Subject: Machine to exercise stiff shoulders

Hello,

We rent rehabilitation equipment to clinics and repair it in our own workshops. After shoulder surgery the arm has to be moved for hours while the patient rests. We need a floor-standing passive-motion machine that slowly raises and lowers the arm of a seated patient. We would take 300 a year.

The patient sits beside it on an ordinary four-legged chair. It must serve left and right shoulders, and a therapist must adjust it and change sides without tools. It should suit shoulders 950 to 1,150 mm above the floor, 520 to 640 mm from shoulder to mid-fist with the elbow slightly bent, upper arms of 220 to 340 mm girth and wrists of 150 to 170 mm.

Measured from the arm hanging down, it should cover at least 30 to 160 degrees, at up to 240 degrees a minute. The heaviest limb is 6 kg, centred 300 mm from the shoulder; rate the motion for 30 N m. The height setting must hold 500 N, the forearm length 150 N along the arm, and the handle 100 N.

The arm must not drop if the power fails. The patient needs a stop that works even if the electronics hang. The machine should reverse when the patient resists with 12 N m, and must not tip when a shoulder stiffens. It will be assessed to IEC 60601-1.

It runs from 100 to 240 V mains, with only 24 V beyond the supply, at no more than 40 W. It has to roll through doors of 900 mm and weigh less than 25 kg. We wipe everything with disinfectant between patients, and whatever lies against the skin must come off for washing.

The maker builds small medical equipment in metal and plastics. It has no gear-cutting machines, and two fitters do all the assembly.

Regards,
Equipment manager

The designer's answer:

**What the shoulder asks of the shaft**

The heaviest limb, held level, asks 6 x 9.81 x 0.3 = 17.7 N m. The machine's own arm, which I put at 2 kg centred 0.4 m out, adds 8. That makes 26 N m, inside the 30 that the brief rates.

A linear actuator on a 100 mm crank is my first thought. Over 130 degrees its lever falls to 100 x cos 65 = 42 mm at the ends, so it needs 710 N there. Its 180 mm stroke would also open and close gaps right beside the patient. A planetary gearmotor is neater, but 26 N m can drive it backward when the power fails, so it needs a brake. I choose a worm, which holds by itself.

The maker can't cut gears, so I buy a worm and wheel as a set: module 1.5, one start, 50 bronze teeth, 48.1 mm between axes. The lead angle is 4.1 degrees, whose tangent is 0.07. Greased bronze on steel at this creeping speed should have more friction than that. The price is efficiency, and a motor that must drive the arm down as well as up.

Ahead of it sits a bought 24 V right-angle gearmotor, 200:1 and 2.4 N m. With 35 per cent assumed for the second stage, 2.4 x 50 x 0.35 = 42 N m. At 33 rpm under load the arm turns 33 / 50 x 360 = 238 degrees a minute. At 42 N m the worm pushes along its axis with 42 / 0.0376 = 1.1 kN, so it runs between two 6200 bearings, one for each direction. Two 6004 bearings, 45 mm apart, carry the output shaft.

A hollow potentiometer on the shaft gives the absolute angle, and the motor's encoder gives speed and a cross-check. The range is 20 to 180 degrees. Limit switches open just beyond it, and metal stops follow at 5 degrees past each end.

**One arm for two shoulders**

A single bar beside the head would carry the load, but for the other shoulder the head would stand between bar and patient. So the arm is a fork. The shaft passes right through the head and drives a bar on each side, and the upper-arm support slides on whichever bar is next to the patient. A 14 mm square on each shaft end drives a steel hub plate sunk 4 mm into the bar, so that the square doesn't bear on aluminium. The bars are 6061, 29 x 8 mm. Under the plate 4 mm is left, and on that alone one bar taking all 42 N m sees 42,000 / (4 x 29² / 6) = 75 MPa.

The fork closes in a milled carrier, in which a 12 mm square stainless rail slides for forearm length: 100 mm in steps of 20. The upper-arm slider has 64 mm in steps of 16. Both lock with bought index plungers. At 150 N the 5 mm pin sees 150 / 19.6 = 8 MPa in shear.

To change sides, the therapist wheels the stand across and undoes three thumb screws. The slider goes to the other bar, the wrist post turns round, and the cross bar turns over on the rail's tip.

The handle hangs on an 8 mm rod that slides 100 mm with the hand. At its innermost it overhangs its guide by 138 mm. With 100 N across it that is 13.8 N m on a section of 50 mm³, or 275 MPa. Annealed 304 would bend, so the rod is hardened 420.

The rod's guide hangs on a cross bar at the rail's tip. Let into slots there, the bar would open its thumb-screwed joint from about 25 N, and 100 N would put 16,200 / 39 = 415 MPa on the rail's core at the screw's hole. So the bar ends in a socket, 40 mm long, that closes round the rail's full section. At its mouth the rail sees 13,200 / 288 = 46 MPa, and the bar, milled from 6061, sees 16,200 / 192 = 84 MPa at its screw holes. A milling cutter can't reach into the socket's square corners, so that hole is wire-cut.

Each limb lies in a J-shaped aluminium cradle with one high side and one low lip. A full trough would stop the strap from drawing a slim arm tight. The upper-arm pad leaves 115 mm from high side to lip, and an arm of 340 mm girth is 108 across. Pads and straps hold on hook tape and peel off. A handle pinned to its rod could only be wiped, so a thumb screw holds it, from the grip's top end down into the rod and clear of the palm.

**How far a stiff shoulder can tip the stand**

Pushed at the wrist, the stand fares worst with the arm straight up, the column at its highest and the forearm at its shortest. The wrist is then 395 mm from the shaft and 1,605 mm above the floor. At 30 N m the patient pushes with 30 / 0.395 = 76 N, which is 122 N m at the floor.

A nose under the arm and a leg behind the chair would make a three-castor base. Sideways it would hold only 191 x 0.22 = 42 N m. I add a foot on each side, which makes five braked castors. The foot on the patient's side reaches under the chair between its legs. The forward tipping line then runs slantwise from nose to foot and sees 0.55 of the push, 67 N m. Against it stand 191 N of weight x 0.385 m = 74 N m, with the centre of mass taken at the column. At 42 N m the line would see 94 N m and the machine would go over. The drive board therefore cuts the motor's current to the 30 N m level above 134 degrees, in hardware. Going down, where the arm's own weight helps, it limits the motor to 13.

The column is a 25 mm square stainless tube in a 45 mm round one, guided by an acetal bush and an acetal piston. A 42 N m stall on the upper arm alone, 130 mm from the shaft, pushes with 323 N. At 134 degrees 224 N of that is level, and with the shaft 536 mm above the bush it bends the tube there with 42 + 224 x 0.536 = 162 N m. Over 1,228 mm³, with its rounded corners, that is 132 MPa, where annealed 304 yields at 205. An 80 N gas spring carries head and arm while the knob is open. The knob presses a brass pad on the tube's corner. A hand's 3 N m on M8 gives about 1.9 kN, and the tube, wedged into its corner, presses two sides of the bush with 1.37 times that in all. Friction of 0.15 at pad and bush should then hold some 650 N.

**Wiring, making and mending**

A sealed medical supply for 100 to 240 V on the base keeps mains out of everything else. One cable runs outside the column to the head, and no wire runs on the arm. Supply, head, controller and stop button plug into four sockets with different pole counts, so the controller or the stop button is swapped in seconds. One contact of the stop button lies in the motor relay's coil circuit and needs no software.

At 300 a year the base is sawn, welded box tube. The gear frame is milled from 6061: a casting would need the same bores machined. The head's shells, the forearm cover, the controller's case and its holder are moulded in ABS, which wipes clean. They have draft and even walls, and at most one slide in each mould.

With two fitters, I split the work into bench units. Wheel, cam and sensor go onto the shaft, and the shaft into the frame. The worm is screwed into mesh, then motor mount, cap, board and motor follow. The drive is bolted onto the column, the shells close round it, the bars and forearm follow, and then the controller.

**Check**

- Range 30 to 160 degrees: met, 20 to 180.
- 240 degrees a minute: 238 by calculation with a loaded motor; to be tested.
- Hours on end: not shown. The motor's heat in the closed head and the worm wheel's wear must be worked out, then proved in a long run.
- 6 kg limb and 30 N m: to be tested, since it rests on the assumed 35 per cent. Going up I expect 42 N m at the current limit below 134 degrees and 30 above; going down the board allows 13.
- Shoulder height: met, 910 to 1,210 mm. Shoulder to fist: met, 480 to 680 mm.
- Girths: met. A 170 mm wrist is 54 across in a cradle of 56.
- Both sides and all settings without tools: met.
- 500 N on the height setting: to be tested, since it rests on friction.
- 150 N on the forearm: met, with 8 MPa in a steel pin that bears over 100.
- 100 N on the handle: met by calculation, with the hand innermost and the pull sideways: 275 MPa, and hardened 420 yields above 1,000. Along the rod: to be tested, since the lock knob holds it by friction.
- Wrist post in a stall: missed. Its joint can gape. It must move below the carrier's 8 mm slot, where a wider foot has room, and is still to be sized.
- No drop without power: to be tested with a worn-in worm.
- Independent stop: met.
- Reversal at 12 N m: to be tested. I expect 6 to 10 from the motor's current; going down, the torque sensor must bring it under 6.
- Tipping: missed if the upper arm alone takes a stall. Then 30 / 0.13 = 231 N at 1,340 mm puts 170 N m on the line that holds 74, unless the drive reverses first. Going down, even 12 N m there pulls the stand over backward: at 160 degrees its lever about the rear castors is 1.42 m, and 12 / 0.13 x 1.42 = 131 N m meets 191 x 0.42 = 80. Two controllers that know the limb's weight, each with its own torque sensor, must therefore watch the arm: the first reverses the drive, and the second stops it at 10 N m of resistance going up and 6 going down. That leaves 10 / 0.13 x 1.34 x 0.55 = 57 N m forward and 6 / 0.13 x 1.42 = 66 backward, which a pull at the upper-arm support must confirm. With the push at the wrist 67 N m meets 74, too close while the 35 per cent and the centre of mass are assumed, so the two controllers must cover that too. Sideways I have 191 x 0.374 = 71 N m, or 79 if the base comes out 2 kg heavier, as it may. A hard sideways pull still tips it. The side feet must draw out and lock for use, as far as a pull test demands.
- 40 W at 24 V: to be tested. The motor takes 36 W at its limit and the boards 2, which leaves 2 for the relay's coil and the second controller. The supply's own loss takes it past 40 at the mains: the buyer must say where the limit counts, or the motor's current must come down.
- 900 mm door: met when rolling straight, 852 mm with the side feet pushed in. With one castor turned outward its pedal makes that 906: missed, until a castor of shorter reach is found.
- Under 25 kg: met by estimate as drawn, 19.5 kg and perhaps 2 more. That leaves 3.5 for the changes listed below, and the whole must then be weighed.
- Wiping: to be tested on the hook tapes, which stay on the cradles, and on the ABS, which some disinfectants crack at the screws; it may need a more resistant blend. Washing: met, since pads, straps and handle come off.
- IEC 60601-1: to be tested, once tipping, the finger gap and the release are solved.

Three more weak spots remain open. There is no slip clutch or hand release, so in a power cut the patient gets out by stripping the straps open. A coupling that opens would leave the arm to the worm's friction alone, so I keep it closed, and a label on the controller tells a helper to bear the limb while the straps come off. A hand crank that holds the worm while it uncouples the motor is still to be designed. The bars pass the head's bracket at 15 mm, where a finger fits: missed. A plain 10 mm plate on the bracket would only move the trap, since the slider's lower block passes the bracket at 29 mm and would pass the plate at 19. A guard must fill the gap and still let the slider pass, and its shape is still to be worked out. And a head shell comes off only after the bar on its side has been drawn from its square. The buyer's workshops must be asked whether that will do; if not, the shells must be split at the shaft.

Not yet in the model below:

- Holding up release: the second controller and the torque sensors, the feet, the shorter castors, the wrist post's joint, the hand release, and the guard.

design.py (build123d, millimetres) builds the pieces and their assembly, and ends with product, the parts list, where each made piece names the folder of its shop programs. Its other words: bodies: what moves as one, the first standing still; joins: how the copies of a body hold; joints: a tree, each at 0 in the pose drawn; stops: copies that meet at the end of a range; couples: gears, screws, belts and cables; followers: pushed along until they touch; cables: drawn only; order: each copy with the way it comes from, and how far; show: about six seconds of the product at work; carries: the load of its use; yearly: how many are made in a year; spec: the ratings, loads, sizes and flows of such a product; drives: what moves each axis; tools: tool points with their payload. Part 1 of 4:

FILE: design.py
"""Shoulder passive-motion machine: a worm-driven fork arm on a telescopic stand.

Stand pieces lie in floor axes. Head pieces lie about the output shaft, x to the rear and z up.
Arm pieces lie in the arm's axes: x along the arm, y up from it, z toward the patient.
"""
import math

from build123d import *


# ---------------------------------------------------------------- axes
SHAFT_X, SHAFT_Z = -14, 1030
ELEVATION = 112  # from the arm hanging down
ELEVATION_MIN, ELEVATION_MAX = 20, 180
STOP_PAST = 5  # the metal stops lie that far beyond the range, and the limit switches open between
HEIGHT_DOWN, HEIGHT_UP = 120, 180  # at its lowest the arm still clears base and controller on its metal stop
FOREARM_IN, FOREARM_OUT, FOREARM_STEP = 80, 20, 20
SLIDER_OUT, SLIDER_STEP = 64, 16
GRIP_IN, GRIP_OUT = 16, 84
PLUNGER_LIFT = 6

# ---------------------------------------------------------------- base
BOX_W, BOX_H, BOX_WALL, BOX_R = 50, 30, 2.5, 4.5
# Five castors: the beam's nose under the arm, a foot to each side that goes under the chair's seat, and a leg behind the chair.
# It leaves the floor at the patient's feet free, and passes a door of 900.
BASE_Z, NOSE_AT, FOOT_AT, REAR_AT, TRACK, LEG_PAST = 100, -750, -140, 450, 800, 22
BEAM_ENDS, LEG_END = (NOSE_AT - LEG_PAST, REAR_AT - BOX_W / 2), TRACK / 2 + LEG_PAST
BOSS_D, BOSS_H, BOSS_FLANGE_D, BOSS_FLANGE_H = 18, 22, 28, 3
CASTOR_H, CASTOR_WHEEL_D, CASTOR_TRAIL = BASE_Z - BOSS_FLANGE_H, 75, 26
PLATE_D, PLATE_T, PLATE_Z = 160, 8, BASE_Z + BOX_H
FLANGE_D, FLANGE_T, FLANGE_PCD, FLANGE_Z = 120, 6, 90, PLATE_Z + PLATE_T
SUPPLY_AT, SUPPLY_L, SUPPLY_W, SUPPLY_H, SUPPLY_EAR = 315, 160, 50, 36, 8
INLET_Z, CONNECTOR_L, MAINS_PLUG_T = 20, 22, 14
MAINS_PLUG_AT = (90, -150, MAINS_PLUG_T / 2 - PLATE_Z)
SUPPLY_HOLES = [(SUPPLY_AT - SUPPLY_L / 2 - SUPPLY_EAR, 15), (SUPPLY_AT + SUPPLY_L / 2 + SUPPLY_EAR, -15)]

# ---------------------------------------------------------------- column
TUBE_D, TUBE_WALL, TUBE_Z = 45, 2, FLANGE_Z + FLANGE_T
COLLAR_D, COLLAR_H, COLLAR_Z, COLLAR_LAP, COLLAR_LID, COLLAR_BORE = 54, 32, 645, 12, 2.5, 22
TUBE_L = COLLAR_Z + COLLAR_LAP - TUBE_Z
COLLAR_SCREW_Z, COLLAR_SCREW_TURNS, COLLAR_SCREW_TIP, COLLAR_SCREW_HOLE = COLLAR_Z + 6, (0, 180, 270), 17, 5.3
COLLAR_GRIP_TURN, COLLAR_PLAY = 135, 0.4  # three screws key collar, tube and bush together; the fourth draws the collar tight
CLAMP_Z, CLAMP_TURN = COLLAR_Z + 21, 30
MAST, MAST_WALL, MAST_R = 25, 2, 3
BUSH_D, BUSH_H, BUSH_STEP, BUSH_PLAY = 40.9, 30, 13, 0.4
BUSH_Z = COLLAR_Z + COLLAR_H - COLLAR_LID - BUSH_H
PAD_D, PAD_T = 10, 3.5
PAD_BACK = (MAST / 2 - MAST_R) * math.sqrt(2) * math.cos(math.radians(45 - CLAMP_TURN)) + MAST_R + PAD_T
BUFFER_H = 10
PISTON_D, PISTON_H, PISTON_PLUG = 40.5, 15, 20
PISTON_Z = TUBE_Z + BUFFER_H + HEIGHT_DOWN
MAST_Z = PISTON_Z + PISTON_H
SOCKET, SOCKET_WALL, SOCKET_R, SOCKET_L = 30, 2.3, 4, 80  # a stock tube that slips over the inner column
FOOT_Z = -66  # the gear frame's foot, below the shaft
BRACKET_T, BRACKET_W, BRACKET_BEND = 3, 44, 3  # the slider passes outside its cheeks
BRACKET_CHEEK = [(-30, -72), (-30, -75, 6), (-19, -106, 10), (3, -111, 30), (43, -113, 8), (54, -100, 15), (83, -83, 8), (83, -72)]
MAST_TOP = SHAFT_Z + FOOT_Z - BRACKET_T
FOOT_BOLTS = [(x, y) for x in (-17, 40) for y in (-9, 9)]
SPRING_D, SPRING_L, SPRING_ROD, SPRING_GUIDE, SPRING_STUD = 18, 550, 8, 20, 12
SPRING_HOLE, SPRING_END_D, SPRING_END_T, SPRING_END_FLATS = SPRING_D + 0.5, 24, PLATE_T - 0.8, 21
SPRING_SPIGOT = PLATE_T + FLANGE_T - SPRING_END_T
SPRING_TOP = MAST_TOP + BRACKET_T - FLANGE_T

# ---------------------------------------------------------------- head shells
HEAD_RIM = [(-58, 0, 200), (-38, 94, 32), (35, 98, 500), (107.5, 91, 32), (110, -65, 9), (-43, -65, 20)]
HEAD_CREASE = [(-40, 8, 35), (-16, 46, 60), (22, 65, 150), (94, 83, 7), (99, -56, 5), (-20, -28, 35)]
# depth from the seam, share of the way from rim to crease, slope of the skin
HEAD_LEVELS = [(0, 0, 3), (10, 0.03, 6), (18, 0.08, 13), (24, 0.19, 33), (28, 0.39, 56), (31, 0.7, 70), (33, 1, 75)]
SHELL_WALL, SHELL_LIP, SHELL_FACE, SEAM_PLAY = 2.5, 2, HEAD_LEVELS[-1][0], 0.2
HUB_BASE_R, HUB_TOP_R, HUB_FACE, HUB_HOLE = 29, 20, 36, 21
SHELL_SCREWS = [(-21, 51), (39, 50), (78, 60), (40, 10), (-20, -30)]
SHELL_BOSS_D, SHELL_BOSS_FLOOR, SHELL_SCREW_WELL = 10, 2.5, 6.2
OUTLET_X, OUTLET_Z, OUTLET_D = 109.5, -35, 9

# ---------------------------------------------------------------- worm drive, all of it
# The throated wheel bears on a line: 244 MPa at 30 N m and 288 MPa at 42 N m, where CuSn12 allows 425.
MODULE, TEETH, WORM_D, BACKLASH, FLANK = 1.5, 50, 21, 0.12, math.tan(math.radians(20))
HELIX = math.degrees(math.asin(MODULE / WORM_D))
WHEEL_D = MODULE * TEETH / math.cos(math.radians(HELIX))
LEAD = math.pi * WHEEL_D / TEETH
WORM_Z = round((WHEEL_D + WORM_D) / 2, 1)
WHEEL_W, WHEEL_BORE = 15, 22
WORM_HALF, WORM_HUB, WORM_SEAT, WORM_END, WORM_TAIL = 15, 15, 24.5, 47.5, 8
WORM_BORE, WORM_PIN, WORM_PIN_AT = 10.03, (3, 14), 20  # it slides onto its shaft, and the pin drives it
WORM_BEARING, SHAFT_BEARING = (10, 30, 9), (20, 42, 12)  # 6200 and 6004: bore, outside, width
BEARING_FIT, DOWEL_FIT = 0.01, 0.02  # interference on the shafts' seats and in the dowels' holes
WORM_STOP, BEARING_EDGE, END_PLAY = WORM_SEAT + WORM_BEARING[2], 0.6, 0.1
WORM_KEY, WORM_KEY_AT, WHEEL_KEY = (2, 10, 1.2), 41.5, (6, 25, 3.5)  # DIN 6885: width, length, depth in the shaft
SHAFT_SEAT, SHAFT_COLLAR_D, SHAFT_FLAT = 16.5, 25, 11.5
WHEEL_KEY_AT = -2.8
FORK_IN, BAR_T = 37, 8
# A square on each end of the shaft drives a steel hub plate that is sunk in the bar. At 42 N m the squares bear 85 MPa, the bars 30.
SQUARE, SQUARE_FIT, HUB_PLATE, HUB_PLATE_AT, HUB_PLATE_T, HUB_PLATE_FIT = 14, 0.02, (50, 23, 8.5), 13.5, 4, 0.04
SHAFT_END = FORK_IN + HUB_PLATE_T - 0.2
FRAME_HALF, FRAME_SIDE, FRAME_BOSS, FRAME_BOSS_D, FRAME_REAR = 18, 24, 30, 50, 48
FRAME_OUTLINE = [(-25, FOOT_Z, 2), (FRAME_REAR, FOOT_Z, 2), (FRAME_REAR, 75, 2), (-5, 75, 15), (-37.5, 66.5, 4), (-48, -3, 100), (-36, -42, 20)]
SIDE_OUTLINE = [(-22, -50, 12), (FRAME_REAR, -54, 2), (FRAME_REAR, 75, 2), (-2, 75, 10), (-28, 56, 10), (-47, 0, 45), (-38, -27, 30)]
CHAMBER_D, BEARING_LIP_D, WORM_LIP_D = 81, 34, 22
CAP_SCREWS = [(-4, -45), (34, -44), (34, 68.5), (4, 68.5)]
CAP_DOWELS = [(15, -46), (19, 69)]
DOWEL_SLOT, SLOT_SLIP = 6, 0.05  # the lower dowel locates the cap; the upper one lies in a slot, and only keeps it from turning
MOTOR_FACE, GEARBOX_L, GEARBOX_W, GEARBOX_LOW, GEARBOX_TOP = 64, 32, 40, 10, 68
MOTOR_CAN_D, MOTOR_CAN_L, ENCODER_L, MOTOR_SHAFT_L = 31, 52, 9, 15
MOTOR_BOLTS = [(y, z) for y in (-14, 14) for z in (18, 62)]
MOUNT_SCREWS, MOUNT_SINK = [(-12.5, 31), (12.5, 31)], 7
MOUNT_LOW, MOUNT_TOP, MOUNT_BORE, CHEEK_END, CHEEK_LOW = 12, 68, 22, 85, 52
SPIGOT_END = WORM_STOP + END_PLAY
COUPLING_D, COUPLING_X, COUPLING_L, COUPLING_SCREW = 18, 35.5, 27, 56
STOP_R, STOP_PIN_D, STOP_HEAD_D = 28, 6, 8.5
# The range ends that many degrees before the lobe's middle faces the upper or the lower switch. A switch opens when its roller
# has risen 0.9 to 1.8 mm. It has risen 0.3 (lower) or 0.5 (upper) at the range's end, and 2.35 at the metal stop.
CAM_R, CAM_LOBE, CAM_DWELL, CAM_ROOT_R, UPPER_LEAD, LOWER_LEAD = 16, 21, 5, 2.5, 16.5, 12
UPPER_RAMP, LOWER_RAMP = 24, 6  # degrees; the lower roller swings away from the oncoming lobe, and so takes the steeper ramp
SWITCH_SCREW, SWITCH_HOLE = 2.3, 2.4  # the size that these switches are made for, which locates them
SWITCH_R, SWITCH_PITCH, SWITCH_T, ROLLER_AT, ROLLER_D = 31.5, 9.5, 6.4, 20.4, 4.8
SWITCH_BASE, SWITCH_LEAD_R = SWITCH_R + 4, 38  # the leads leave a switch's base and pass the cap beside it
LEVER_PIVOT, LEVER_SWING, GROMMET_D = (SWITCH_R - 6.5, 8.5), 17, 4.5
WIPER_W, WIPER_FITTED = 5.5, 4.7
SENSOR_D, SENSOR_T, SENSOR_EAR_R, SENSOR_EAR_TURN, SENSOR_EAR_T = 45, 6.5, 28, 35, 5
BOARD_T, BOARD_GAP = 1.6, 3
DRIVE_BOARD, DRIVE_BOARD_Z = (48, 60), -22
DRIVE_HOLES = [(x, y) for x in (-12, 12) for y in (-20, 25)]
# ways, pitch, place on the drive board; no two are alike, so that no lead fits another's header
DRIVE_PLUGS = {"Supply plug": (6, 2.5, (-19.8, -13)), "Limit plug": (5, 2, (-19.8, 12)), "Motor plug": (2, 2.5, (19.8, -14)),
               "Encoder plug": (4, 2, (19.8, 0)), "Sensor plug": (3, 2, (19.8, 14))}
PLUG_H = {2.5: 9.8, 2: 8}  # JST XH and PH, mated


def arm_turn(elevation):
    """The arm's direction in the head, in degrees from +x toward +z."""
    return 270 - elevation


def polar(radius, turn):
    return radius * math.cos(math.radians(turn)), radius * math.sin(math.radians(turn))


STOP_GAP = 2 * math.degrees(math.asin((STOP_PIN_D + STOP_HEAD_D) / 4 / STOP_R))
STOP_SCREWS = [polar(STOP_R, arm_turn(ELEVATION_MAX + STOP_PAST) - STOP_GAP), polar(STOP_R, arm_turn(ELEVATION_MIN - STOP_PAST) + STOP_GAP)]
SWITCH_TURNS = [arm_turn(ELEVATION_MAX) - 90 - UPPER_LEAD, arm_turn(ELEVATION_MIN) - 90 + LOWER_LEAD]
SWITCH_LEADS = [polar(SWITCH_LEAD_R, turn) for turn in SWITCH_TURNS]
SWITCH_SCREWS = [polar(math.hypot(SWITCH_R, SWITCH_PITCH / 2), turn + way * math.degrees(math.atan2(SWITCH_PITCH / 2, SWITCH_R)))
                 for turn in SWITCH_TURNS for way in (-1, 1)]
SENSOR_TURN = arm_turn((ELEVATION_MIN + ELEVATION_MAX) / 2) - 180
SENSOR_SCREWS = [polar(SENSOR_EAR_R, SENSOR_TURN + way * SENSOR_EAR_TURN) for way in (-1, 1)]

# ---------------------------------------------------------------- arm
BAR_HALF, BAR_END = 14.5, 248
BAR_OUTLINE = [(BAR_END, -BAR_HALF, 0.5), (BAR_END, BAR_HALF, 0.5), (-6, BAR_HALF, 30), (-47, -BAR_HALF, 8)]
BAR_SCREWS = [(240, -7.8), (240, 7.8)]
FORK_OUT = FORK_IN + BAR_T
SLIDER_AT, SLIDER_L, SLIDER_TOP, SLIDER_BOSS, SLIDER_LOW, SLIDER_PLAY = 130, 60, 20, 26, -60, 0.15
SLIDER_IN, SLIDER_FACE, SHOE_END, SLIDER_Z = 51, 62, 76, FORK_IN + BAR_T / 2
# only a short hook above the bar and a jaw below it reach inward, so that a finger has room beside the head
HOOK_L, HOOK_IN, HOOK_LOW, HOOK_ROOT_R, JAW_T = 30, 33, 7, 5.5, 4
TONGUE_L, TONGUE_W, TONGUE_H = 12, 3, 3
# Pad block and cuff post each slip onto two pins, and are held by a thumb screw. Its waist passes a short thread in their underside,
# which keeps it captive
THUMB, THUMB_HEAD, THUMB_THREAD, THUMB_WAIST, THUMB_BORE, CAPTIVE_L, PIN_SLIP = 5, (20, 4), 10, 3.8, 5.3, 6, 0.2
BLOCK_Z, BLOCK_SCREW_L, INSERT_D = (SLIDER_IN + SLIDER_FACE) / 2, 55, 6
SLIDER_DOWELS = [(x, BLOCK_Z) for x in (-20, 20)]
EAR_END, EAR_IN = 224, 29
YOKE_KNEE, YOKE_END, YOKE_ROOT, CARRIER_END, CARRIER_HALF, CARRIER_PAD = 263, 287, 268, 478, 14, 19.35
RAIL, RAIL_PLAY, RAIL_START, RAIL_TIP = 12, 0.1, 280, 732  # cold-drawn square bar, h11
CARRIER_TOP = RAIL / 2 + RAIL_PLAY
INDEX_AT, INDEX_PIN, INDEX_DEPTH, RAIL_STOP_AT, RAIL_GROOVE = 319, 5, 5.5, 313, (5.6, 2.5)
KEEPER_T, PLUNGER_THREAD = 10, 9.8
KEEPER_SCREWS = [(x, z) for x in (304, 345, 440, 470) for z in (-10, 10)]
COVER_CROWN = [(262, 21), (375, 28.5), (482, 23)]
COVER_HALF, COVER_LOW, COVER_WALL, COVER_EDGE, COVER_DRAFT = 22, -19, 2.2, 6, 1
COVER_SCREWS = [(294, -1), (294, 1), (365, 1)]  # place and side
WINDOW, WINDOW_SLIT = (308, 320, 18), (298, 1.6)
KNOB_Y, KNOB_H, KNOB_D, KNOB_FLARE = 28.5, 26, 16, 24
CRADLE_T, FOAM_T, FOAM_RIM, STRAP_T = 3, 6, 5, 1.5
# A cradle bears on its support up to SEAT_TOP. The strap's slot lies just above, and the far side is a low lip, so that a taut strap leaves
# a circle of 43 mm (arm) or 28 (wrist), and presses the slimmest limb (65 and 38 mm) into the near roll
SCREW_Y, SCREW_HOLE, SEAT_TOP, SLOT_Y, SLOT_W, STRAP_ROOM, FAR_ROLL = 8, 4.8, 15, 19, 6, 5, 30
TAPE_T, TAPE_Y, PAD_TAPE_T, PAD_TAPE_L, STRAP_TAB = 2, 35, 0.8, 25, 5
ARM_R, ARM_Y, ARM_BELLY, ARM_WING, ARM_WING_H = 53, -7, 110, 72, 94
ARM_FLOOR, ARM_LIP, ARM_TAIL = 32, 15, 25
ARM_Z = SLIDER_FACE + ARM_R
ARM_STRAP_W, ARM_STRAP_TOP, ARM_TAPE_W, ARM_ANCHOR_L = 50, 57, 38, 40
CRADLE_SCREWS = [(x, SCREW_Y) for x in (-14, 14)]
LIMB_Z, CUFF_AT, CUFF_R, CUFF_Y, CUFF_W, CUFF_WING_H = 82, 475, 36, -26, 32, 68
CUFF_STRAP_W, CUFF_STRAP_TOP, CUFF_WRAP, CUFF_TAIL = 30, 64, 60, 12
CUFF_LIP, CUFF_EARS, CUFF_TAPE_W, CUFF_ANCHOR_L = 13, (43, 18), 25, 25
CUFF_SCREWS = [(x, SCREW_Y) for x in (-8, 8)]
POST_L, POST_STEM, POST_T, POST_LOW, POST_SCREW_L = 28, 7.6, 14, -26, 30
POST_PIN, POST_PINS, POST_PIN_OUT = (3, 10), (-9, 9), 4
POST_FACE, POST_TOP, POST_SLOT = LIMB_Z - CUFF_R, CUFF_Y + SEAT_TOP, POST_STEM + 0.6
TIP_HEAD, TIP_NECK, TIP_SCREW_L = (12, 5), 3.5, 16
POST_ROOM = CUFF_AT - POST_L / 2 - FOREARM_IN - 1
CROSS_AT, CROSS_SOCKET, CROSS_HALF, CROSS_PLAY, CROSS_END = 722, (-30, 10), 11, 0.05, 68
HOLDER_T, HOLDER_EYE, HOLDER_TAB, HOLDER_SCREWS = 10, 28, 46, (52, 62)
HOLDER_AT = CROSS_AT - RAIL / 2 - HOLDER_T
BARREL_D, BARREL_AT, BARREL_END, BARREL_SPIGOT, LOCK_AT = 20, 698, 736, 18, 725
ROD_D = 8
ROD_BUSH, ROD_SEAT, ROD_DEPTH, GRIP_SCREW_L = (10, 6), 10, 22, 45
GRIP_AT, GRIP_D, GRIP_LOW, GRIP_TOP, GRIP_END_R, GRIP_SEAT = 576, 28, -64, 42, 12, 41
ROD_AT, ROD_END, ROD_TOP = GRIP_AT + GRIP_D / 2 - ROD_DEPTH, BARREL_END + GRIP_IN, ROD_D / 2 - 0.015
RING_AT, RING_D, RING_L, RING_KNOB_D = 653, 18, 10, 38
RING_IN, RING_OUT = RING_AT - RING_KNOB_D / 2 - GRIP_AT - GRIP_D / 2, BARREL_AT - RING_AT - RING_L / 2

# ---------------------------------------------------------------- hand controller and its holder
CASE_W, CASE_L, CASE_HALF, CASE_R, CASE_EDGE, CASE_WALL, CASE_LEAN = 76, 160, 11, 10, 4, 2.2, 16
CASE_TOP = (-44, 562)  # its upper rear edge
CASE_SCREWS = [(x, y) for x in (-26, 26) for y in (-66, 66)]
CASE_OUTLET_D, SOUND_SLOT = 7, (26, 2.4, 38)
DISPLAY, DISPLAY_Y, DISPLAY_WINDOW = (58, 46, 4.5), 34, (52, 40)
KEYPAD, KEYPAD_Y, KEYPAD_TAIL_Y = (56, 48), -26, -46
LABEL, LABEL_Y = (56, 15), 57
HAND_BOARD, HAND_BOARD_Z = (64, 142), -5.5
HAND_PLUGS = {"Lead plug": (4, (0, -56)), "Keypad plug": (6, (0, -24)), "Display plug": (4, (0, -4))}
FOIL_MOUTH = -4.6
HOLDER_Z, HOLDER_H, HOLDER_HALF, HOLDER_R, HOLDER_WALL, HOLDER_PLATE_T, HOLDER_DRAFT = 380, 135, 32, 6, 3, 3, 1
HOLDER_SLOPE = math.tan(math.radians(HOLDER_DRAFT))
HOLDER_X = -TUBE_D / 2 - HOLDER_PLATE_T
HOLDER_EAR, EAR_HEIGHTS = 38, (18, 58)
HOLDER_FIXINGS = [(y, z) for y in (-HOLDER_EAR, HOLDER_EAR) for z in EAR_HEIGHTS]
HOLDER_BOSS_D, HOLDER_BOSS_H = 7, 9
# poles and place of each lead's socket in the holder's floor; no plug fits another socket
PORTS = {"Supply": (2, (-18, 14)), "Head": (6, (-18, -14)), "Controller": (5, (-46, 14)), "Stop": (4, (-46, -14))}
PORT_D, PORT_HOLE, PORT_THREAD, PORT_CUPS, PORT_NUT, PORT_TAIL = 12, 12.4, 15, 10, 6, 48
ROCKER_AT, HOLSTER_AT, PENDANT_D = (-26, 66), (-64, -28), 22
TRAY_T, TRAY_TOP, TRAY_CHEEK, TRAY_LIP, TRAY_HOOKS, TRAY_GAPS = 2, -5, 8, 10, (12, 27), (8, 4)
TRAY_STUDS = [(-14, -22), (14, -22), (0, -48)]

PITCH = {2.3: 0.4, 3: 0.5, 4: 0.7, 5: 0.8, 6: 1, 8: 1.25, 10: 1.5, 12: 1.5}
CORE = {2.3: 1.9, 3: 2.5, 4: 3.3, 5: 4.2, 6: 5, 8: 6.8, 10: 8.5}
CLEAR = {3: 3.4, 4: 4.5, 5: 5.5, 6: 6.6, 8: 9}
CAP_HEAD = {2.3: 4, 3: 5.5, 4: 7, 5: 8.5, 6: 10, 8: 13}
HEX_KEY = {2.3: 2, 3: 2.5, 4: 3, 5: 4, 6: 5, 8: 6}
CARBIDE_POINT, JIG_POINT, TAPPING_HOLE, COUNTERBORE_M4 = 140, 118, 2.3, 7.5
UP = (Align.CENTER, Align.CENTER, Align.MIN)
X, Y, Z = Vector(1, 0, 0), Vector(0, 1, 0), Vector(0, 0, 1)


# ================================================================ features
def bend(before, corner, after, radius):
    """Where an arc of that radius starts, is half done and ends in a corner."""
    back, on_ = (before - corner).normalized(), (after - corner).normalized()
    half = math.radians(back.get_angle(on_)) / 2
    middle = corner + (back + on_).normalized() * radius * (1 / math.sin(half) - 1)
    return corner + back * radius / math.tan(half), middle, corner + on_ * radius / math.tan(half)


def outline(plane, corners):
    """A closed sketch through corners (x, y) or (x, y, radius)."""
    points = [Vector(c[0], c[1]) for c in corners]
    turns = [bend(points[k - 1], p, points[(k + 1) % len(points)], c[2]) if len(c) > 2 and c[2] else (p, None, p)
             for k, (p, c) in enumerate(zip(points, corners))]
    with BuildSketch(plane) as sketch:
        with BuildLine():
            for (start, middle, end), following in zip(turns, turns[1:] + turns[:1]):
                if middle is not None:
                    ThreePointArc(start, middle, end)
                if (following[0] - end).length > 1e-6:
                    Line(end, following[0])
        make_face()
    return sketch.sketch


def shifted(corners, by, closed=True):
    """The corners of a parallel line, that far to the right."""
    points, out = [Vector(c[0], c[1]) for c in corners], []
    for k, (p, c) in enumerate(zip(points, corners)):
        come, go = p - points[k - 1], points[(k + 1) % len(points)] - p
        if not closed:
            come, go = (go if k == 0 else come), (come if k == len(points) - 1 else go)
        a, b = come.normalized().cross(Z), go.normalized().cross(Z)
        q = p + (a + b) * (by / (1 + a.dot(b)))
        out.append((q.X, q.Y, c[2] + math.copysign(1, come.cross(go).Z) * by if len(c) > 2 else 0))
    return out


def mirrored(half):
    """A symmetric outline from its half on the +y side."""
    return half + [(c[0], -c[1], *c[2:]) for c in half[::-1] if c[1]]


def on(place, way):
    return Plane(origin=place, z_dir=way).location


def side_plane(y):
    """The head's x and z, at that y."""
    return Plane.XZ.offset(-y)


def block(x, y, z, mode=Mode.ADD):
    with Locations((sum(x) / 2, sum(y) / 2, sum(z) / 2)):
        Box(abs(x[1] - x[0]), abs(y[1] - y[0]), abs(z[1] - z[0]), mode=mode)


def pins(places, way, d, length, end_d=None, mode=Mode.ADD):
    with Locations(*[on(p, way) for p in places]):
        if end_d is None:
            Cylinder(d / 2, length, align=UP, mode=mode)
        else:
            Cone(d / 2, end_d / 2, length, align=UP, mode=mode)


def holes(places, way, d, depth, lead_in=0.0):
    pins(places, way, d, depth, mode=Mode.SUBTRACT)
    if lead_in:
        pins(places, way, d + 2 * lead_in, lead_in + 0.2, d - 0.4, mode=Mode.SUBTRACT)


def drilled(places, way, d, depth, point=CARBIDE_POINT):
    """Blind holes that end in the drill's point."""
    holes(places, way, d, depth)
    pins([Vector(p) + way * depth for p in places], way, d, d / 2 / math.tan(math.radians(point / 2)), 0, mode=Mode.SUBTRACT)


def tapped(places, way, d, depth, point=CARBIDE_POINT):
    """Blind threads, drilled two pitches deeper."""
    drilled(places, way, CORE[d], depth + 2 * PITCH[d], point)
    holes(places, way, d, depth)


def countersunk(places, way, d, depth, hole=None):
    """For ISO 10642 heads."""
    hole = hole or CLEAR[d]
    holes(places, way, hole, depth, lead_in=(2.24 * d - hole) / 2)


def captive(place, depth):
    """A thumb screw's hole, up from the face that its head bears on."""
    holes([place], Y, THUMB, CAPTIVE_L)
    holes([Vector(place) + Y * CAPTIVE_L], Y, THUMB_BORE, depth - CAPTIVE_L)


def turned(profile):
    """Revolves (radius, z) corners about z."""
    revolve(outline(Plane.XZ, profile), Axis.Z)


def sleeve(bore, d, length, edge=0.0):
    """The (radius, z) corners of a ring with chamfered edges."""
    r, R = bore / 2, d / 2
    if not edge:
        return [(r, 0), (R, 0), (R, length), (r, length)]
    return [(r + edge, 0), (R - edge, 0), (R, edge), (R, length - edge), (R - edge, length), (r + edge, length), (r, length - edge), (r, edge)]


def oblong(plane, length, width):
    with BuildSketch(plane) as sketch:
        SlotOverall(length, width)
    return sketch.sketch


def rounded_box(plane, w, h, r):
    with BuildSketch(plane) as sketch:
        RectangleRounded(w, h, r)
    return sketch.sketch


def hexagon(z, across, height, mode=Mode.ADD):
    with BuildSketch(Plane.XY.offset(z)) as sketch:
        RegularPolygon(across / 2, 6, major_radius=False)
    extrude(sketch.sketch, height, mode=mode)


def box_tube(plane, w, h, wall, r, length):
    extrude(rounded_box(plane, w, h, r), length)
    extrude(rounded_box(plane, w - 2 * wall, h - 2 * wall, r - wall), length, mode=Mode.SUBTRACT)


def radial(turn):
    return Vector(*polar(1, turn))


# ================================================================ base
def castor_tube(start, end, castors):
    box_tube(Plane.YZ.offset(start), BOX_W, BOX_H, BOX_WALL, BOX_R, end - start)
    holes([(x, 0, -BOX_H / 2) for x in castors], Z, BOSS_D + 0.2, BOX_WALL)


def make_base_beam():
    with BuildPart() as beam:
        castor_tube(*BEAM_ENDS, [NOSE_AT])
        holes([(x, y, BOX_H / 2) for x, y in SUPPLY_HOLES], -Z, 3, BOX_WALL)
    return beam.part


def make_base_foot():
    with BuildPart() as foot:
        castor_tube(BOX_W / 2, LEG_END, [TRACK / 2])
    return foot.part


def make_base_leg():
    with BuildPart() as leg:
        castor_tube(-LEG_END, LEG_END, [-TRACK / 2, TRACK / 2])
    return leg.part


FLANGE_TURNS = range(45, 360, 90)
FLANGE_BOLTS = [polar(FLANGE_PCD / 2, turn) for turn in FLANGE_TURNS]


def make_base_plate():
    with BuildPart() as plate:
        Cylinder(PLATE_D / 2, PLATE_T, align=UP)
        holes([(0, 0, 0)], Z, SPRING_END_D + 1, PLATE_T)  # the gas spring's lower end stands here, on the beam
        holes(FLANGE_BOLTS, Z, 8, PLATE_T)
    return plate.part


def make_castor_boss():
    r, R = BOSS_D / 2, BOSS_FLANGE_D / 2
    with BuildPart() as boss:  # M10 for a castor's stem
        turned([(5, 0), (R, 0), (R, BOSS_FLANGE_H), (r, BOSS_FLANGE_H), (r, BOSS_H - 1), (r - 1, BOSS_H), (5, BOSS_H)])
    return boss.part


# ================================================================ column
def make_column_flange():
    with BuildPart() as flange:
        Cylinder(FLANGE_D / 2, FLANGE_T, align=UP)
        holes([(0, 0, 0)], Z, SPRING_HOLE, FLANGE_T)
        holes(FLANGE_BOLTS, Z, CLEAR[8], FLANGE_T)
    return flange.part


def make_outer_column():
    with BuildPart() as tube:  # drawn tube, smooth inside for the piston
        turned(sleeve(TUBE_D - 2 * TUBE_WALL, TUBE_D, TUBE_L))
        for turn in COLLAR_SCREW_TURNS:
            holes([radial(turn) * TUBE_D / 2 + Z * (COLLAR_SCREW_Z - TUBE_Z)], -radial(turn), COLLAR_SCREW_HOLE, 2 * TUBE_WALL)
    return tube.part


def make_collar():
    R, lap, bore, top = COLLAR_D / 2, (TUBE_D + COLLAR_PLAY) / 2, BUSH_D / 2 + 0.1, COLLAR_H - COLLAR_LID
    with BuildPart() as collar:
        turned([(lap + 0.5, 0), (R - 0.5, 0), (R, 0.5), (R, COLLAR_H - 1), (R - 1, COLLAR_H), (COLLAR_BORE / 2, COLLAR_H), (COLLAR_BORE / 2, top),
                (bore, top), (bore, COLLAR_LAP), (lap, COLLAR_LAP), (lap, 0.5)])
        extrude(rounded_box(Plane.XY.offset(top), MAST + 1.5, MAST + 1.5, 3.5), COLLAR_LID, mode=Mode.SUBTRACT)
        holes([radial(CLAMP_TURN) * R + Z * (CLAMP_Z - COLLAR_Z)], -radial(CLAMP_TURN), 8, 8)
        for turn in (*COLLAR_SCREW_TURNS, COLLAR_GRIP_TURN):
            holes([radial(turn) * R + Z * (COLLAR_SCREW_Z - COLLAR_Z)], -radial(turn), 5, 6)
    return collar.part


def make_guide_bush():
    R, r = BUSH_D / 2, PISTON_D / 2 - 0.05
    with BuildPart() as bush:  # the collar centres it; its lower part has room in the tube
        turned([(MAST / 2, 0), (r - 1, 0), (r, 1), (r, BUSH_STEP), (R, BUSH_STEP + 0.5), (R, BUSH_H - 1), (R - 1, BUSH_H), (MAST / 2, BUSH_H)])
        extrude(rounded_box(Plane.XY, MAST + BUSH_PLAY, MAST + BUSH_PLAY, MAST_R), BUSH_H, mode=Mode.SUBTRACT)
        holes([radial(CLAMP_TURN) * R + Z * (CLAMP_Z - BUSH_Z)], -radial(CLAMP_TURN), PAD_D + 0.2, 10)
        for turn in COLLAR_SCREW_TURNS:
            drilled([radial(turn) * R + Z * (COLLAR_SCREW_Z - BUSH_Z)], -radial(turn), COLLAR_SCREW_HOLE, R - COLLAR_SCREW_TIP, JIG_POINT)
    return bush.part


def make_pressure_pad():
    with BuildPart() as pad:  # presses on the inner column's corner, and so wedges it in the bush
        turned([(0, 0), (PAD_D / 2, 0), (PAD_D / 2, PAD_T - 0.3), (PAD_D / 2 - 0.3, PAD_T), (0, PAD_T)])
    return pad.part


def make_inner_column():
    with BuildPart() as mast:
        box_tube(Plane.XY, MAST, MAST, MAST_WALL, MAST_R, MAST_TOP - MAST_Z)
        holes([(MAST / 2, 0, PISTON_PLUG / 2)], -X, CLEAR[3], MAST_WALL)
    return mast.part


def make_guide_piston():
    R, plug = PISTON_D / 2, MAST - 2 * MAST_WALL - 0.2
    with BuildPart() as piston:
        turned([(0, 0), (R - 1, 0), (R, 1), (R, PISTON_H - 1), (R - 1, PISTON_H), (0, PISTON_H)])
        extrude(rounded_box(Plane.XY.offset(PISTON_H), plug, plug, 2), PISTON_PLUG)
        holes([(0, 0, 0)], Z, SPRING_ROD + 1, PISTON_H + PISTON_PLUG)
        holes([(plug / 2, 0, PISTON_H + PISTON_PLUG / 2)], -X, TAPPING_HOLE, plug / 2 - 2)
    return piston.part


def make_column_socket():
    with BuildPart() as socket:  # welded to the bracket at its top, and to the inner column at its mouth
        box_tube(Plane.XY, SOCKET, SOCKET, SOCKET_WALL, SOCKET_R, SOCKET_L)
    return socket.part


def make_spring_end():
    """From the face of its flange, z = 0, which the next bolted joint shuts in with play. The spring holds its far end on beam or gear frame."""
    r, R = SPRING_D / 2, SPRING_END_D / 2
    with BuildPart() as end:  # M6 for the gas spring's stud
        turned([(3, -SPRING_SPIGOT), (r - 1, -SPRING_SPIGOT), (r, 1 - SPRING_SPIGOT), (r, 0), (R, 0), (R, SPRING_END_T - 1), (R - 1, SPRING_END_T),
                (3, SPRING_END_T)])
        for way in (-1, 1):
            block((way * SPRING_END_FLATS / 2, way * R), (-R, R), (0, SPRING_END_T), Mode.SUBTRACT)
    return end.part


def make_head_bracket():
    (front, low), (rear, _), y = BRACKET_CHEEK[0], BRACKET_CHEEK[-1], (BRACKET_W - BRACKET_T) / 2
    middle = [(-y, low), (-y, FOOT_Z - BRACKET_T / 2, BRACKET_BEND + BRACKET_T / 2), (y, FOOT_Z - BRACKET_T / 2, BRACKET_BEND + BRACKET_T / 2),
              (y, low)]
    with BuildPart() as bracket:
        extrude(band(Plane.YZ.offset(front), middle, BRACKET_T), rear - front, dir=X)
        for side in (-1, 1):
            extrude(outline(side_plane(side * BRACKET_W / 2), BRACKET_CHEEK), BRACKET_T, dir=-Y * side)
        holes([(x, y, FOOT_Z) for x, y in FOOT_BOLTS], -Z, CLEAR[6], BRACKET_T)
        holes([(-SHAFT_X, 0, FOOT_Z)], -Z, SPRING_HOLE, BRACKET_T)
    return bracket.part


def band(plane, middle, thickness):
    """The section of a bent strip, from the corners of its middle line."""
    return outline(plane, shifted(middle, thickness / 2, closed=False) + shifted(middle, -thickness / 2, closed=False)[::-1])


# ================================================================ head
def head_section(side, depth, share, inset):
    corners = [(x + (x1 - x) * share, z + (z1 - z) * share, r * (r1 / r) ** share) for (x, z, r), (x1, z1, r1) in zip(HEAD_RIM, HEAD_CREASE)]
    return outline(side_plane(side * depth), shifted(corners, inset))


def head_body(side, wall=0.0):
    """One half of the head as a solid, that far under its skin. With a wall it runs on past the seam."""
    levels = [(depth - wall * math.sin(math.radians(slope)), share, wall * math.cos(math.radians(slope))) for depth, share, slope in HEAD_LEVELS]
    levels[-1] = (SHELL_FACE - wall, 1, wall / 6)
    if wall:
        levels[0] = (-2 * SHELL_LIP, -0.01, wall)
    with BuildPart() as body:
        loft([head_section(side, *level) for level in levels])
        pins([Y * side * (SHELL_FACE - wall)], Y * side, 2 * HUB_BASE_R - wall / 3, HUB_FACE - SHELL_FACE, 2 * HUB_TOP_R - wall / 3)
    return body.part


def shell_notches(side):
    """Where the gear frame's foot and the cable pass through the rim."""
    front, deep = FRAME_OUTLINE[0][0] - 6, FRAME_HALF + 0.5
    with BuildPart() as notches:
        foot = [(front - 1, -side * 5), (FRAME_REAR + 1.5, -side * 5), (FRAME_REAR + 0.5, side * deep), (front, side * deep)]
        extrude(outline(Plane.XY.offset(FOOT_Z - 5), foot), 20, dir=Z)
        pins([(OUTLET_X - 8, 0, OUTLET_Z)], X, OUTLET_D, 12)
        block((OUTLET_X - 8, OUTLET_X + 4), (0, -side * 5), (OUTLET_Z - OUTLET_D / 2, OUTLET_Z + OUTLET_D / 2))
    return notches.part


def head_shell(side):
    seats = [(x, side * FRAME_SIDE, z) for x, z in SHELL_SCREWS]
    with BuildPart() as room:
        add(head_body(side, SHELL_WALL))
        pins(seats, Y * side, SHELL_BOSS_D, 10, SHELL_BOSS_D + 0.4, mode=Mode.SUBTRACT)
        roots = [e for e in room.edges(Select.LAST) if abs(e.center().Y) > FRAME_SIDE + 0.5 and e.geom_type != GeomType.LINE
                 and any((e @ 0.5 - Vector(x, (e @ 0.5).Y, z)).length < SHELL_BOSS_D / 2 + 0.3 for x, z in SHELL_SCREWS)]
        fillet(roots, 0.8)
    with BuildPart() as shell:
        add(head_body(side))
        if side < 0:  # the outer shell's lip enters the inner shell's rebate
            extrude(head_section(side, 0, 0, (SHELL_WALL + SEAM_PLAY) / 2), SHELL_LIP, dir=Y)
        else:
            extrude(head_section(side, 0, 0, (SHELL_WALL - SEAM_PLAY) / 2), SHELL_LIP + 0.2, dir=Y, mode=Mode.SUBTRACT)
        add(room.part, mode=Mode.SUBTRACT)
        add(shell_notches(side), mode=Mode.SUBTRACT)
        holes([Y * side * FRAME_BOSS], Y * side, HUB_HOLE, 10)
        holes(seats, Y * side, CLEAR[3], SHELL_BOSS_FLOOR)
        pins([Vector(p) + Y * side * SHELL_BOSS_FLOOR for p in seats], Y * side, SHELL_SCREW_WELL, 10, SHELL_SCREW_WELL + 0.35, mode=Mode.SUBTRACT)
    return shell.part


def make_outer_shell():
    return head_shell(-1)


def make_inner_shell():
    return head_shell(1)


def frame_side(side):
    """The side wall of the gear case with its bearing boss."""
    extrude(outline(side_plane(side * FRAME_HALF), SIDE_OUTLINE), FRAME_SIDE - FRAME_HALF, dir=Y * side)
    pins([Y * side * FRAME_SIDE], Y * side, FRAME_BOSS_D, FRAME_BOSS - FRAME_SIDE)
    holes([(0, 0, 0)], Y * side, BEARING_LIP_D, FRAME_BOSS)


FRAME_SHELL_SCREWS = [(x, z) for x, z in SHELL_SCREWS if x < FRAME_REAR]
MOUNT_SHELL_SCREWS = [(x, z) for x, z in SHELL_SCREWS if x > FRAME_REAR]
SENSOR_LEAD = polar(SENSOR_EAR_R + 2, SENSOR_TURN)
SENSOR_HOLE = 3.8  # the shaft centres the sensor, and its screws follow


def make_gear_frame():
    wall = FRAME_SIDE - SHAFT_SEAT
    with BuildPart() as frame:
        extrude(outline(Plane.XZ, FRAME_OUTLINE), FRAME_HALF, both=True)
        frame_side(1)
        holes([-Y * FRAME_HALF], Y, CHAMBER_D, FRAME_HALF + SHAFT_SEAT)
        holes([Y * SHAFT_SEAT], Y, SHAFT_BEARING[1], SHAFT_BEARING[2], lead_in=0.5)  # H7
        holes([(FRAME_REAR, 0, WORM_Z)], -X, WORM_BEARING[1], FRAME_REAR + WORM_STOP, lead_in=1)  # H7
        holes([(0, 0, WORM_Z)], -X, WORM_LIP_D, FRAME_REAR)
        tapped([(x, -FRAME_HALF, z) for x, z in CAP_SCREWS], Y, 5, 11.5)
        drilled([(x, -FRAME_HALF, z) for x, z in CAP_DOWELS], Y, 4 - DOWEL_FIT, 9)
        holes([(x, SHAFT_SEAT, z) for x, z in STOP_SCREWS], Y, 5, wall)
        holes([(x, SHAFT_SEAT, z) for x, z in SENSOR_SCREWS], Y, SENSOR_HOLE, wall)
        holes([(SENSOR_LEAD[0], SHAFT_SEAT, SENSOR_LEAD[1])], Y, GROMMET_D, wall)
        tapped([(x, FRAME_SIDE, z) for x, z in FRAME_SHELL_SCREWS[:3]], -Y, 3, 5)
        holes([(x, FRAME_SIDE, z) for x, z in FRAME_SHELL_SCREWS[3:]], -Y, 3, wall)
        tapped([(FRAME_REAR, y, z) for y, z in MOTOR_BOLTS + MOUNT_SCREWS], -X, 4, 8.2)
        tapped([(FRAME_REAR, x, DRIVE_BOARD_Z + y) for x, y in DRIVE_HOLES], -X, 3, 4.5)
        tapped([(x, y, FOOT_Z) for x, y in FOOT_BOLTS], Z, 6, 11)
        holes([(-SHAFT_X, 0, FOOT_Z)], Z, SPRING_END_D + 0.2, PLATE_T)  # shuts the gas spring's upper end in
    return frame.part


def make_gear_cap():
    outside, wall = -FRAME_SIDE, FRAME_SIDE - FRAME_HALF
    with BuildPart() as cap:
        frame_side(-1)
        holes([-Y * FRAME_HALF], -Y, SHAFT_BEARING[1], SHAFT_SEAT + SHAFT_BEARING[2] + END_PLAY - FRAME_HALF, lead_in=0.5)  # H7
        countersunk([(x, outside, z) for x, z in CAP_SCREWS], Y, 5, wall)
        lower, upper = [(x, outside, z) for x, z in CAP_DOWELS]
        holes([lower], Y, 4, wall)
        extrude(oblong(Plane(origin=upper, x_dir=Z, z_dir=Y), DOWEL_SLOT, 4 + SLOT_SLIP), wall, mode=Mode.SUBTRACT)
        holes([(x, outside, z) for x, z in FRAME_SHELL_SCREWS], Y, 3, wall)
        holes([(x, outside, z) for x, z in SWITCH_SCREWS], Y, SWITCH_SCREW, wall)
        holes([(x, outside, z) for x, z in SWITCH_LEADS], Y, GROMMET_D, wall)
    return cap.part


def shaft_profile(stock=0.0):
    """The output shaft's (radius, z) corners, with grinding stock on its bearing seats."""
    seat, end, wheel, collar = (SHAFT_BEARING[0] + BEARING_FIT) / 2 + stock, SHAFT_END, WHEEL_BORE / 2 - 0.01, SHAFT_COLLAR_D / 2
    edge = 0.8 + stock
    return [(0, -end), (seat - edge, -end), (seat, edge - end), (seat, 0.1 - SHAFT_SEAT), (wheel - 0.5, 0.1 - SHAFT_SEAT), (wheel, 0.6 - SHAFT_SEAT),
            (wheel, WHEEL_W / 2), (collar, WHEEL_W / 2), (collar, SHAFT_SEAT - 0.5), (collar - 0.5, SHAFT_SEAT), (seat, SHAFT_SEAT),
            (seat, end - edge), (seat - edge, end), (0, end)]


def keyseat(radius, key, at):
    width, length, depth = key
    extrude(oblong(Plane(origin=(radius - depth, 0, at), x_dir=Z, z_dir=X), length, width), depth + 2, mode=Mode.SUBTRACT)


def keyway(bore, key, z):
    """DIN 6885 keyway in a hub, toward +x."""
    block((0, keyway_top(bore, key)), (-key[0] / 2, key[0] / 2), z, Mode.SUBTRACT)


def keyway_top(bore, key):
    return bore / 2 + key[0] - key[2] + 0.2


def make_output_shaft():
    flat, R = (SQUARE + SQUARE_FIT) / 2, SHAFT_COLLAR_D / 2
    with BuildPart() as shaft:
        turned(shaft_profile())
        keyseat(WHEEL_BORE / 2, WHEEL_KEY, WHEEL_KEY_AT)
        block((SHAFT_FLAT, SHAFT_COLLAR_D), (-10, 10), (WHEEL_W / 2, SHAFT_SEAT), Mode.SUBTRACT)  # drives the angle sensor
        for way in (-1, 1):
            waste = [(flat, FORK_IN), (R, FORK_IN), (R, SHAFT_END), (flat - 0.4, SHAFT_END), (flat, SHAFT_END - 0.4)]
            for turn in range(0, 360, 90):  # the square, with its lead-in
                across = Plane(origin=(0, 0, 0), x_dir=radial(turn), z_dir=radial(turn).cross(Z * way))
                extrude(outline(across, waste), R, both=True, mode=Mode.SUBTRACT)
            tapped([Z * way * SHAFT_END], -Z * way, 6, 13.2)
    return shaft.part


def make_hub_plate():
    with BuildPart() as plate:
        extrude(rounded_box(Plane.XY.shift_origin((HUB_PLATE_AT, 0, 0)), *HUB_PLATE), HUB_PLATE_T)
        chamfer(plate.edges().filter_by(Plane.XY), 0.4)
        block((-SQUARE / 2, SQUARE / 2), (-SQUARE / 2, SQUARE / 2), (0, HUB_PLATE_T), Mode.SUBTRACT)
    return plate.part


def worm_shaft_profile(stock=0.0):
    """The worm shaft's (radius, z) corners, with grinding stock."""
    seat, tail, step, edge = (WORM_BEARING[0] + BEARING_FIT) / 2 + stock, WORM_TAIL / 2 - 0.01 + stock, WORM_STOP + 0.5, 0.5 + stock
    return [(0, -WORM_STOP), (seat - edge, -WORM_STOP), (seat, edge - WORM_STOP), (seat, step - edge), (seat - edge, step), (tail, step),
            (tail, WORM_END - edge), (tail - edge, WORM_END), (0, WORM_END)]


def make_worm_shaft():
    with BuildPart() as shaft:  # k5 for both bearings
        turned(worm_shaft_profile())
        keyseat(WORM_TAIL / 2, WORM_KEY, WORM_KEY_AT)
        holes([(WORM_HUB / 2, 0, WORM_PIN_AT)], -X, WORM_PIN[0], WORM_HUB)
    return shaft.part


def make_coupling():
    with BuildPart() as coupling:
        turned(sleeve(WORM_TAIL, COUPLING_D, COUPLING_L, 0.5))
        keyway(WORM_TAIL, WORM_KEY, (0, COUPLING_L))
        holes([(-COUPLING_D / 2, 0, COUPLING_SCREW - COUPLING_X)], X, 4, COUPLING_D / 2 - 2)
    return coupling.part

def make_motor_mount():
    spigot, inner = WORM_BEARING[1] - 0.04, GEARBOX_W / 2 + 0.5
    with BuildPart() as mount:  # its spigot holds the worm's rear bearing
        block((FRAME_REAR, MOTOR_FACE), (-FRAME_SIDE, FRAME_SIDE), (MOUNT_LOW, MOUNT_TOP))
        for side in (-1, 1):
            block((MOTOR_FACE, CHEEK_END), (side * inner, side * FRAME_SIDE), (CHEEK_LOW, MOUNT_TOP))
            holes([(x, side * inner, z) for x, z in MOUNT_SHELL_SCREWS], Y * side, 3, FRAME_SIDE - inner)
        pins([(SPIGOT_END + 0.5, 0, WORM_Z)], X, spigot, FRAME_REAR - SPIGOT_END - 0.5)
        pins([(SPIGOT_END, 0, WORM_Z)], X, spigot - 1, 0.5, spigot)
        holes([(WORM_STOP, 0, WORM_Z)], X, MOUNT_BORE, MOTOR_FACE - WORM_STOP)
        holes([(MOTOR_FACE, y, z) for y, z in MOTOR_BOLTS + MOUNT_SCREWS], -X, CLEAR[4], MOTOR_FACE - FRAME_REAR)
        holes([(MOTOR_FACE, y, z) for y, z in MOUNT_SCREWS], -X, COUNTERBORE_M4, MOUNT_SINK)
    return mount.part


def make_limit_cam():
    length = SHAFT_SEAT - WHEEL_W / 2
    upper, lower = polar(CAM_R, CAM_DWELL + UPPER_RAMP), polar(CAM_R, -CAM_DWELL - LOWER_RAMP)
    with BuildPart() as cam:
        with BuildSketch(Plane.XY.offset(1)) as disc:
            with BuildLine():
                ThreePointArc(upper, (-CAM_R, 0), lower)
                Line(lower, polar(CAM_LOBE, -CAM_DWELL))
                ThreePointArc(polar(CAM_LOBE, -CAM_DWELL), (CAM_LOBE, 0), polar(CAM_LOBE, CAM_DWELL))
                Line(polar(CAM_LOBE, CAM_DWELL), upper)
            make_face()
            fillet([v for v in disc.vertices() if Vector(v).length < CAM_R + 0.01], CAM_ROOT_R)
        extrude(amount=length - 1)
        Cylinder(13.25, 1, align=UP)  # bears on the bearing's inner ring only
        holes([(0, 0, 0)], Z, WHEEL_BORE, length)
        keyway(WHEEL_BORE, WHEEL_KEY, (0, length))
    return cam.part


def bare_board(size, fixings):
    with BuildPart() as board:
        extrude(rounded_box(Plane.XY, *size, 3), BOARD_T)
        holes(fixings, Z, 3.2, BOARD_T)
    return board.part


def make_drive_board():
    return bare_board(DRIVE_BOARD, DRIVE_HOLES)


# ================================================================ arm
SLIDER_HOLES = [SLIDER_AT + k * SLIDER_STEP for k in range(SLIDER_OUT // SLIDER_STEP + 1)]


def fork_bar(side):
    """A bar from its inner face, z = 0, outward. Either bar takes the slider."""
    way, outside = Z * side, side * BAR_T
    (length, width, corner), groove = HUB_PLATE, plan(-BAR_HALF).shift_origin((SLIDER_AT + SLIDER_OUT / 2, -BAR_HALF, outside / 2))
    extrude(outline(Plane.XY, BAR_OUTLINE), BAR_T, dir=way)
    seat = rounded_box(Plane.XY.shift_origin((HUB_PLATE_AT, 0, 0)), length - HUB_PLATE_FIT, width - HUB_PLATE_FIT, corner - HUB_PLATE_FIT / 2)
    extrude(seat, HUB_PLATE_T, dir=way, mode=Mode.SUBTRACT)
    countersunk([(0, 0, outside)], -way, 6, BAR_T)
    countersunk([(x, y, outside) for x, y in BAR_SCREWS], -way, 5, BAR_T)
    drilled([(x, BAR_HALF, outside / 2) for x in SLIDER_HOLES], -Y, INDEX_PIN + 0.1, INDEX_DEPTH, JIG_POINT)
    # the pad block's tongue runs in this groove, whose ends stop the slider
    extrude(oblong(groove, TONGUE_L + SLIDER_OUT, TONGUE_W + 2 * SLIDER_PLAY), TONGUE_H, dir=Y, mode=Mode.SUBTRACT)


def make_outer_bar():
    with BuildPart() as bar:
        fork_bar(-1)
    return bar.part


def make_inner_bar():
    with BuildPart() as bar:
        fork_bar(1)
    return bar.part


def plan(y):
    """The arm's x and z, at that y."""
    return Plane.XZ.offset(-y)


def make_forearm_carrier():
    wall, pad = CARRIER_HALF - CARRIER_TOP, CARRIER_PAD
    rear, front = COVER_SCREWS[0][0], COVER_SCREWS[-1][0]
    yoke = [(YOKE_ROOT, 13, 7), (BAR_END + 4, EAR_IN, 7), (EAR_END, EAR_IN), (EAR_END, FORK_IN), (BAR_END + 0.2, FORK_IN), (BAR_END + 0.2, FORK_OUT),
            (YOKE_KNEE, FORK_OUT, 3), (YOKE_END - 3, pad, 7), (rear + 5, pad, 3), (rear + 11, CARRIER_HALF, 7), (front - 11, CARRIER_HALF, 7),
            (front - 5, pad, 3), (front + 5, pad, 3), (front + 11, CARRIER_HALF, 7), (CARRIER_END, CARRIER_HALF, 2)]
    with BuildPart() as carrier:
        extrude(outline(plan(0), mirrored(yoke)), BAR_HALF, both=True)
        block((YOKE_END, CARRIER_END), (CARRIER_TOP, BAR_HALF), (-FORK_OUT, FORK_OUT), Mode.SUBTRACT)  # seat of the rail keeper
        block((EAR_END, CARRIER_END), (-CARRIER_TOP, BAR_HALF), (-CARRIER_TOP, CARRIER_TOP), Mode.SUBTRACT)  # the rail's channel
        slot = oblong(plan(0).shift_origin((CARRIER_END, 0, 0)), 2 * (CARRIER_END - POST_ROOM) + POST_SLOT, POST_SLOT)
        extrude(slot, BAR_HALF, dir=-Y, mode=Mode.SUBTRACT)  # the cuff's post passes through the floor
        tapped([(x, CARRIER_TOP, z) for x, z in KEEPER_SCREWS], -Y, 4, 9.2)
        holes([(RAIL_STOP_AT, 0, -CARRIER_HALF)], Z, 5, wall)
        for side in (-1, 1):
            holes([(x, y, side * EAR_IN) for x, y in BAR_SCREWS], Z * side, 5, FORK_IN - EAR_IN)
        for x, side in COVER_SCREWS:
            tapped([(x, 0, side * pad)], -Z * side, 3, 6.6, JIG_POINT)
    return carrier.part


def make_rail_keeper():
    start = YOKE_END + 0.5
    with BuildPart() as keeper:
        extrude(rounded_box(Plane.XY.shift_origin(((start + CARRIER_END) / 2, 0, 0)), CARRIER_END - start, 2 * CARRIER_HALF, 2), KEEPER_T)
        holes([(x, -z) for x, z in KEEPER_SCREWS], Z, CLEAR[4], KEEPER_T)
        holes([(INDEX_AT, 0)], Z, 10, KEEPER_T)  # M10 x 1 for the index plunger
    return keeper.part


def cover_body(wall=0.0):
    """The forearm cover as a solid, that far under its skin. With a wall it runs on past the open side."""
    (rear, _), _, (front, _) = COVER_CROWN
    low = COVER_LOW - (2 if wall else 0)
    half = COVER_HALF + (COVER_LOW - low) * math.tan(math.radians(COVER_DRAFT))
    corners = mirrored([(rear, 15, 9), (YOKE_END - 2, half, 30), (front, half, 7)])
    crown = [(x + more, y - wall) for (x, y), more in zip(COVER_CROWN, (-1, 0, 1))]
    with BuildPart() as body:
        loft([outline(plan(low + rise), shifted(corners, wall + rise * math.tan(math.radians(COVER_DRAFT)))) for rise in (0, 55)], ruled=True)
        with BuildSketch():
            with BuildLine():
                ThreePointArc(*crown)
                Polyline(crown[-1], (crown[-1][0], 50), (crown[0][0], 50), crown[0])
            make_face()
        extrude(amount=2 * COVER_HALF, both=True, mode=Mode.SUBTRACT)
        fillet(body.faces().sort_by(Axis.Y)[-1].edges(), COVER_EDGE - wall)
    return body.part


def cover_notches():
    """Room for the yoke and the rail."""
    low = COVER_LOW - 5
    with BuildPart() as notches:
        extrude(outline(Plane.XY, [(250, low), (YOKE_END + 3.2, low), (YOKE_END + 2.5, BAR_HALF + 0.3), (250, BAR_HALF + 0.3)]), 30, both=True)
        extrude(outline(Plane.YZ.offset(CARRIER_END - 5), mirrored([(low, RAIL / 2 + 1.2), (RAIL / 2 + 0.6, RAIL / 2 + 0.6)])), 17, dir=X)
    return notches.part


def cover_openings():
    """The outer side's screw hole, and the window with its two slits."""
    (start, end, height), (slit_end, slit) = WINDOW, WINDOW_SLIT
    with BuildPart() as openings:
        pins([(x, 0, -CARRIER_HALF) for x, side in COVER_SCREWS if side < 0], -Z, CLEAR[3], 12)
        window = mirrored([(start, height / 2 - slit), (slit_end, height / 2 - slit), (slit_end, height / 2), (end, height / 2, 1)])
        extrude(outline(Plane.XY.offset(-CARRIER_HALF), window), 12, dir=-Z)
    return openings.part


def moulded_cover():
    with BuildPart() as cover:
        add(cover_body())
        for cut in (cover_body(COVER_WALL), cover_notches(), cover_openings()):
            add(cut, mode=Mode.SUBTRACT)
        holes([(INDEX_AT, 20, 0)], Y, 17.5, 10)  # a socket reaches the plunger's hexagon
    return cover.part


def make_forearm_cover():
    with BuildPart() as cover:
        add(moulded_cover())
        holes([(x, 0, CARRIER_HALF) for x, side in COVER_SCREWS if side > 0], Z, CLEAR[3], 12)
    return cover.part


RAIL_HOLES = [INDEX_AT + k for k in range(-FOREARM_OUT, FOREARM_IN + 1, FOREARM_STEP)]
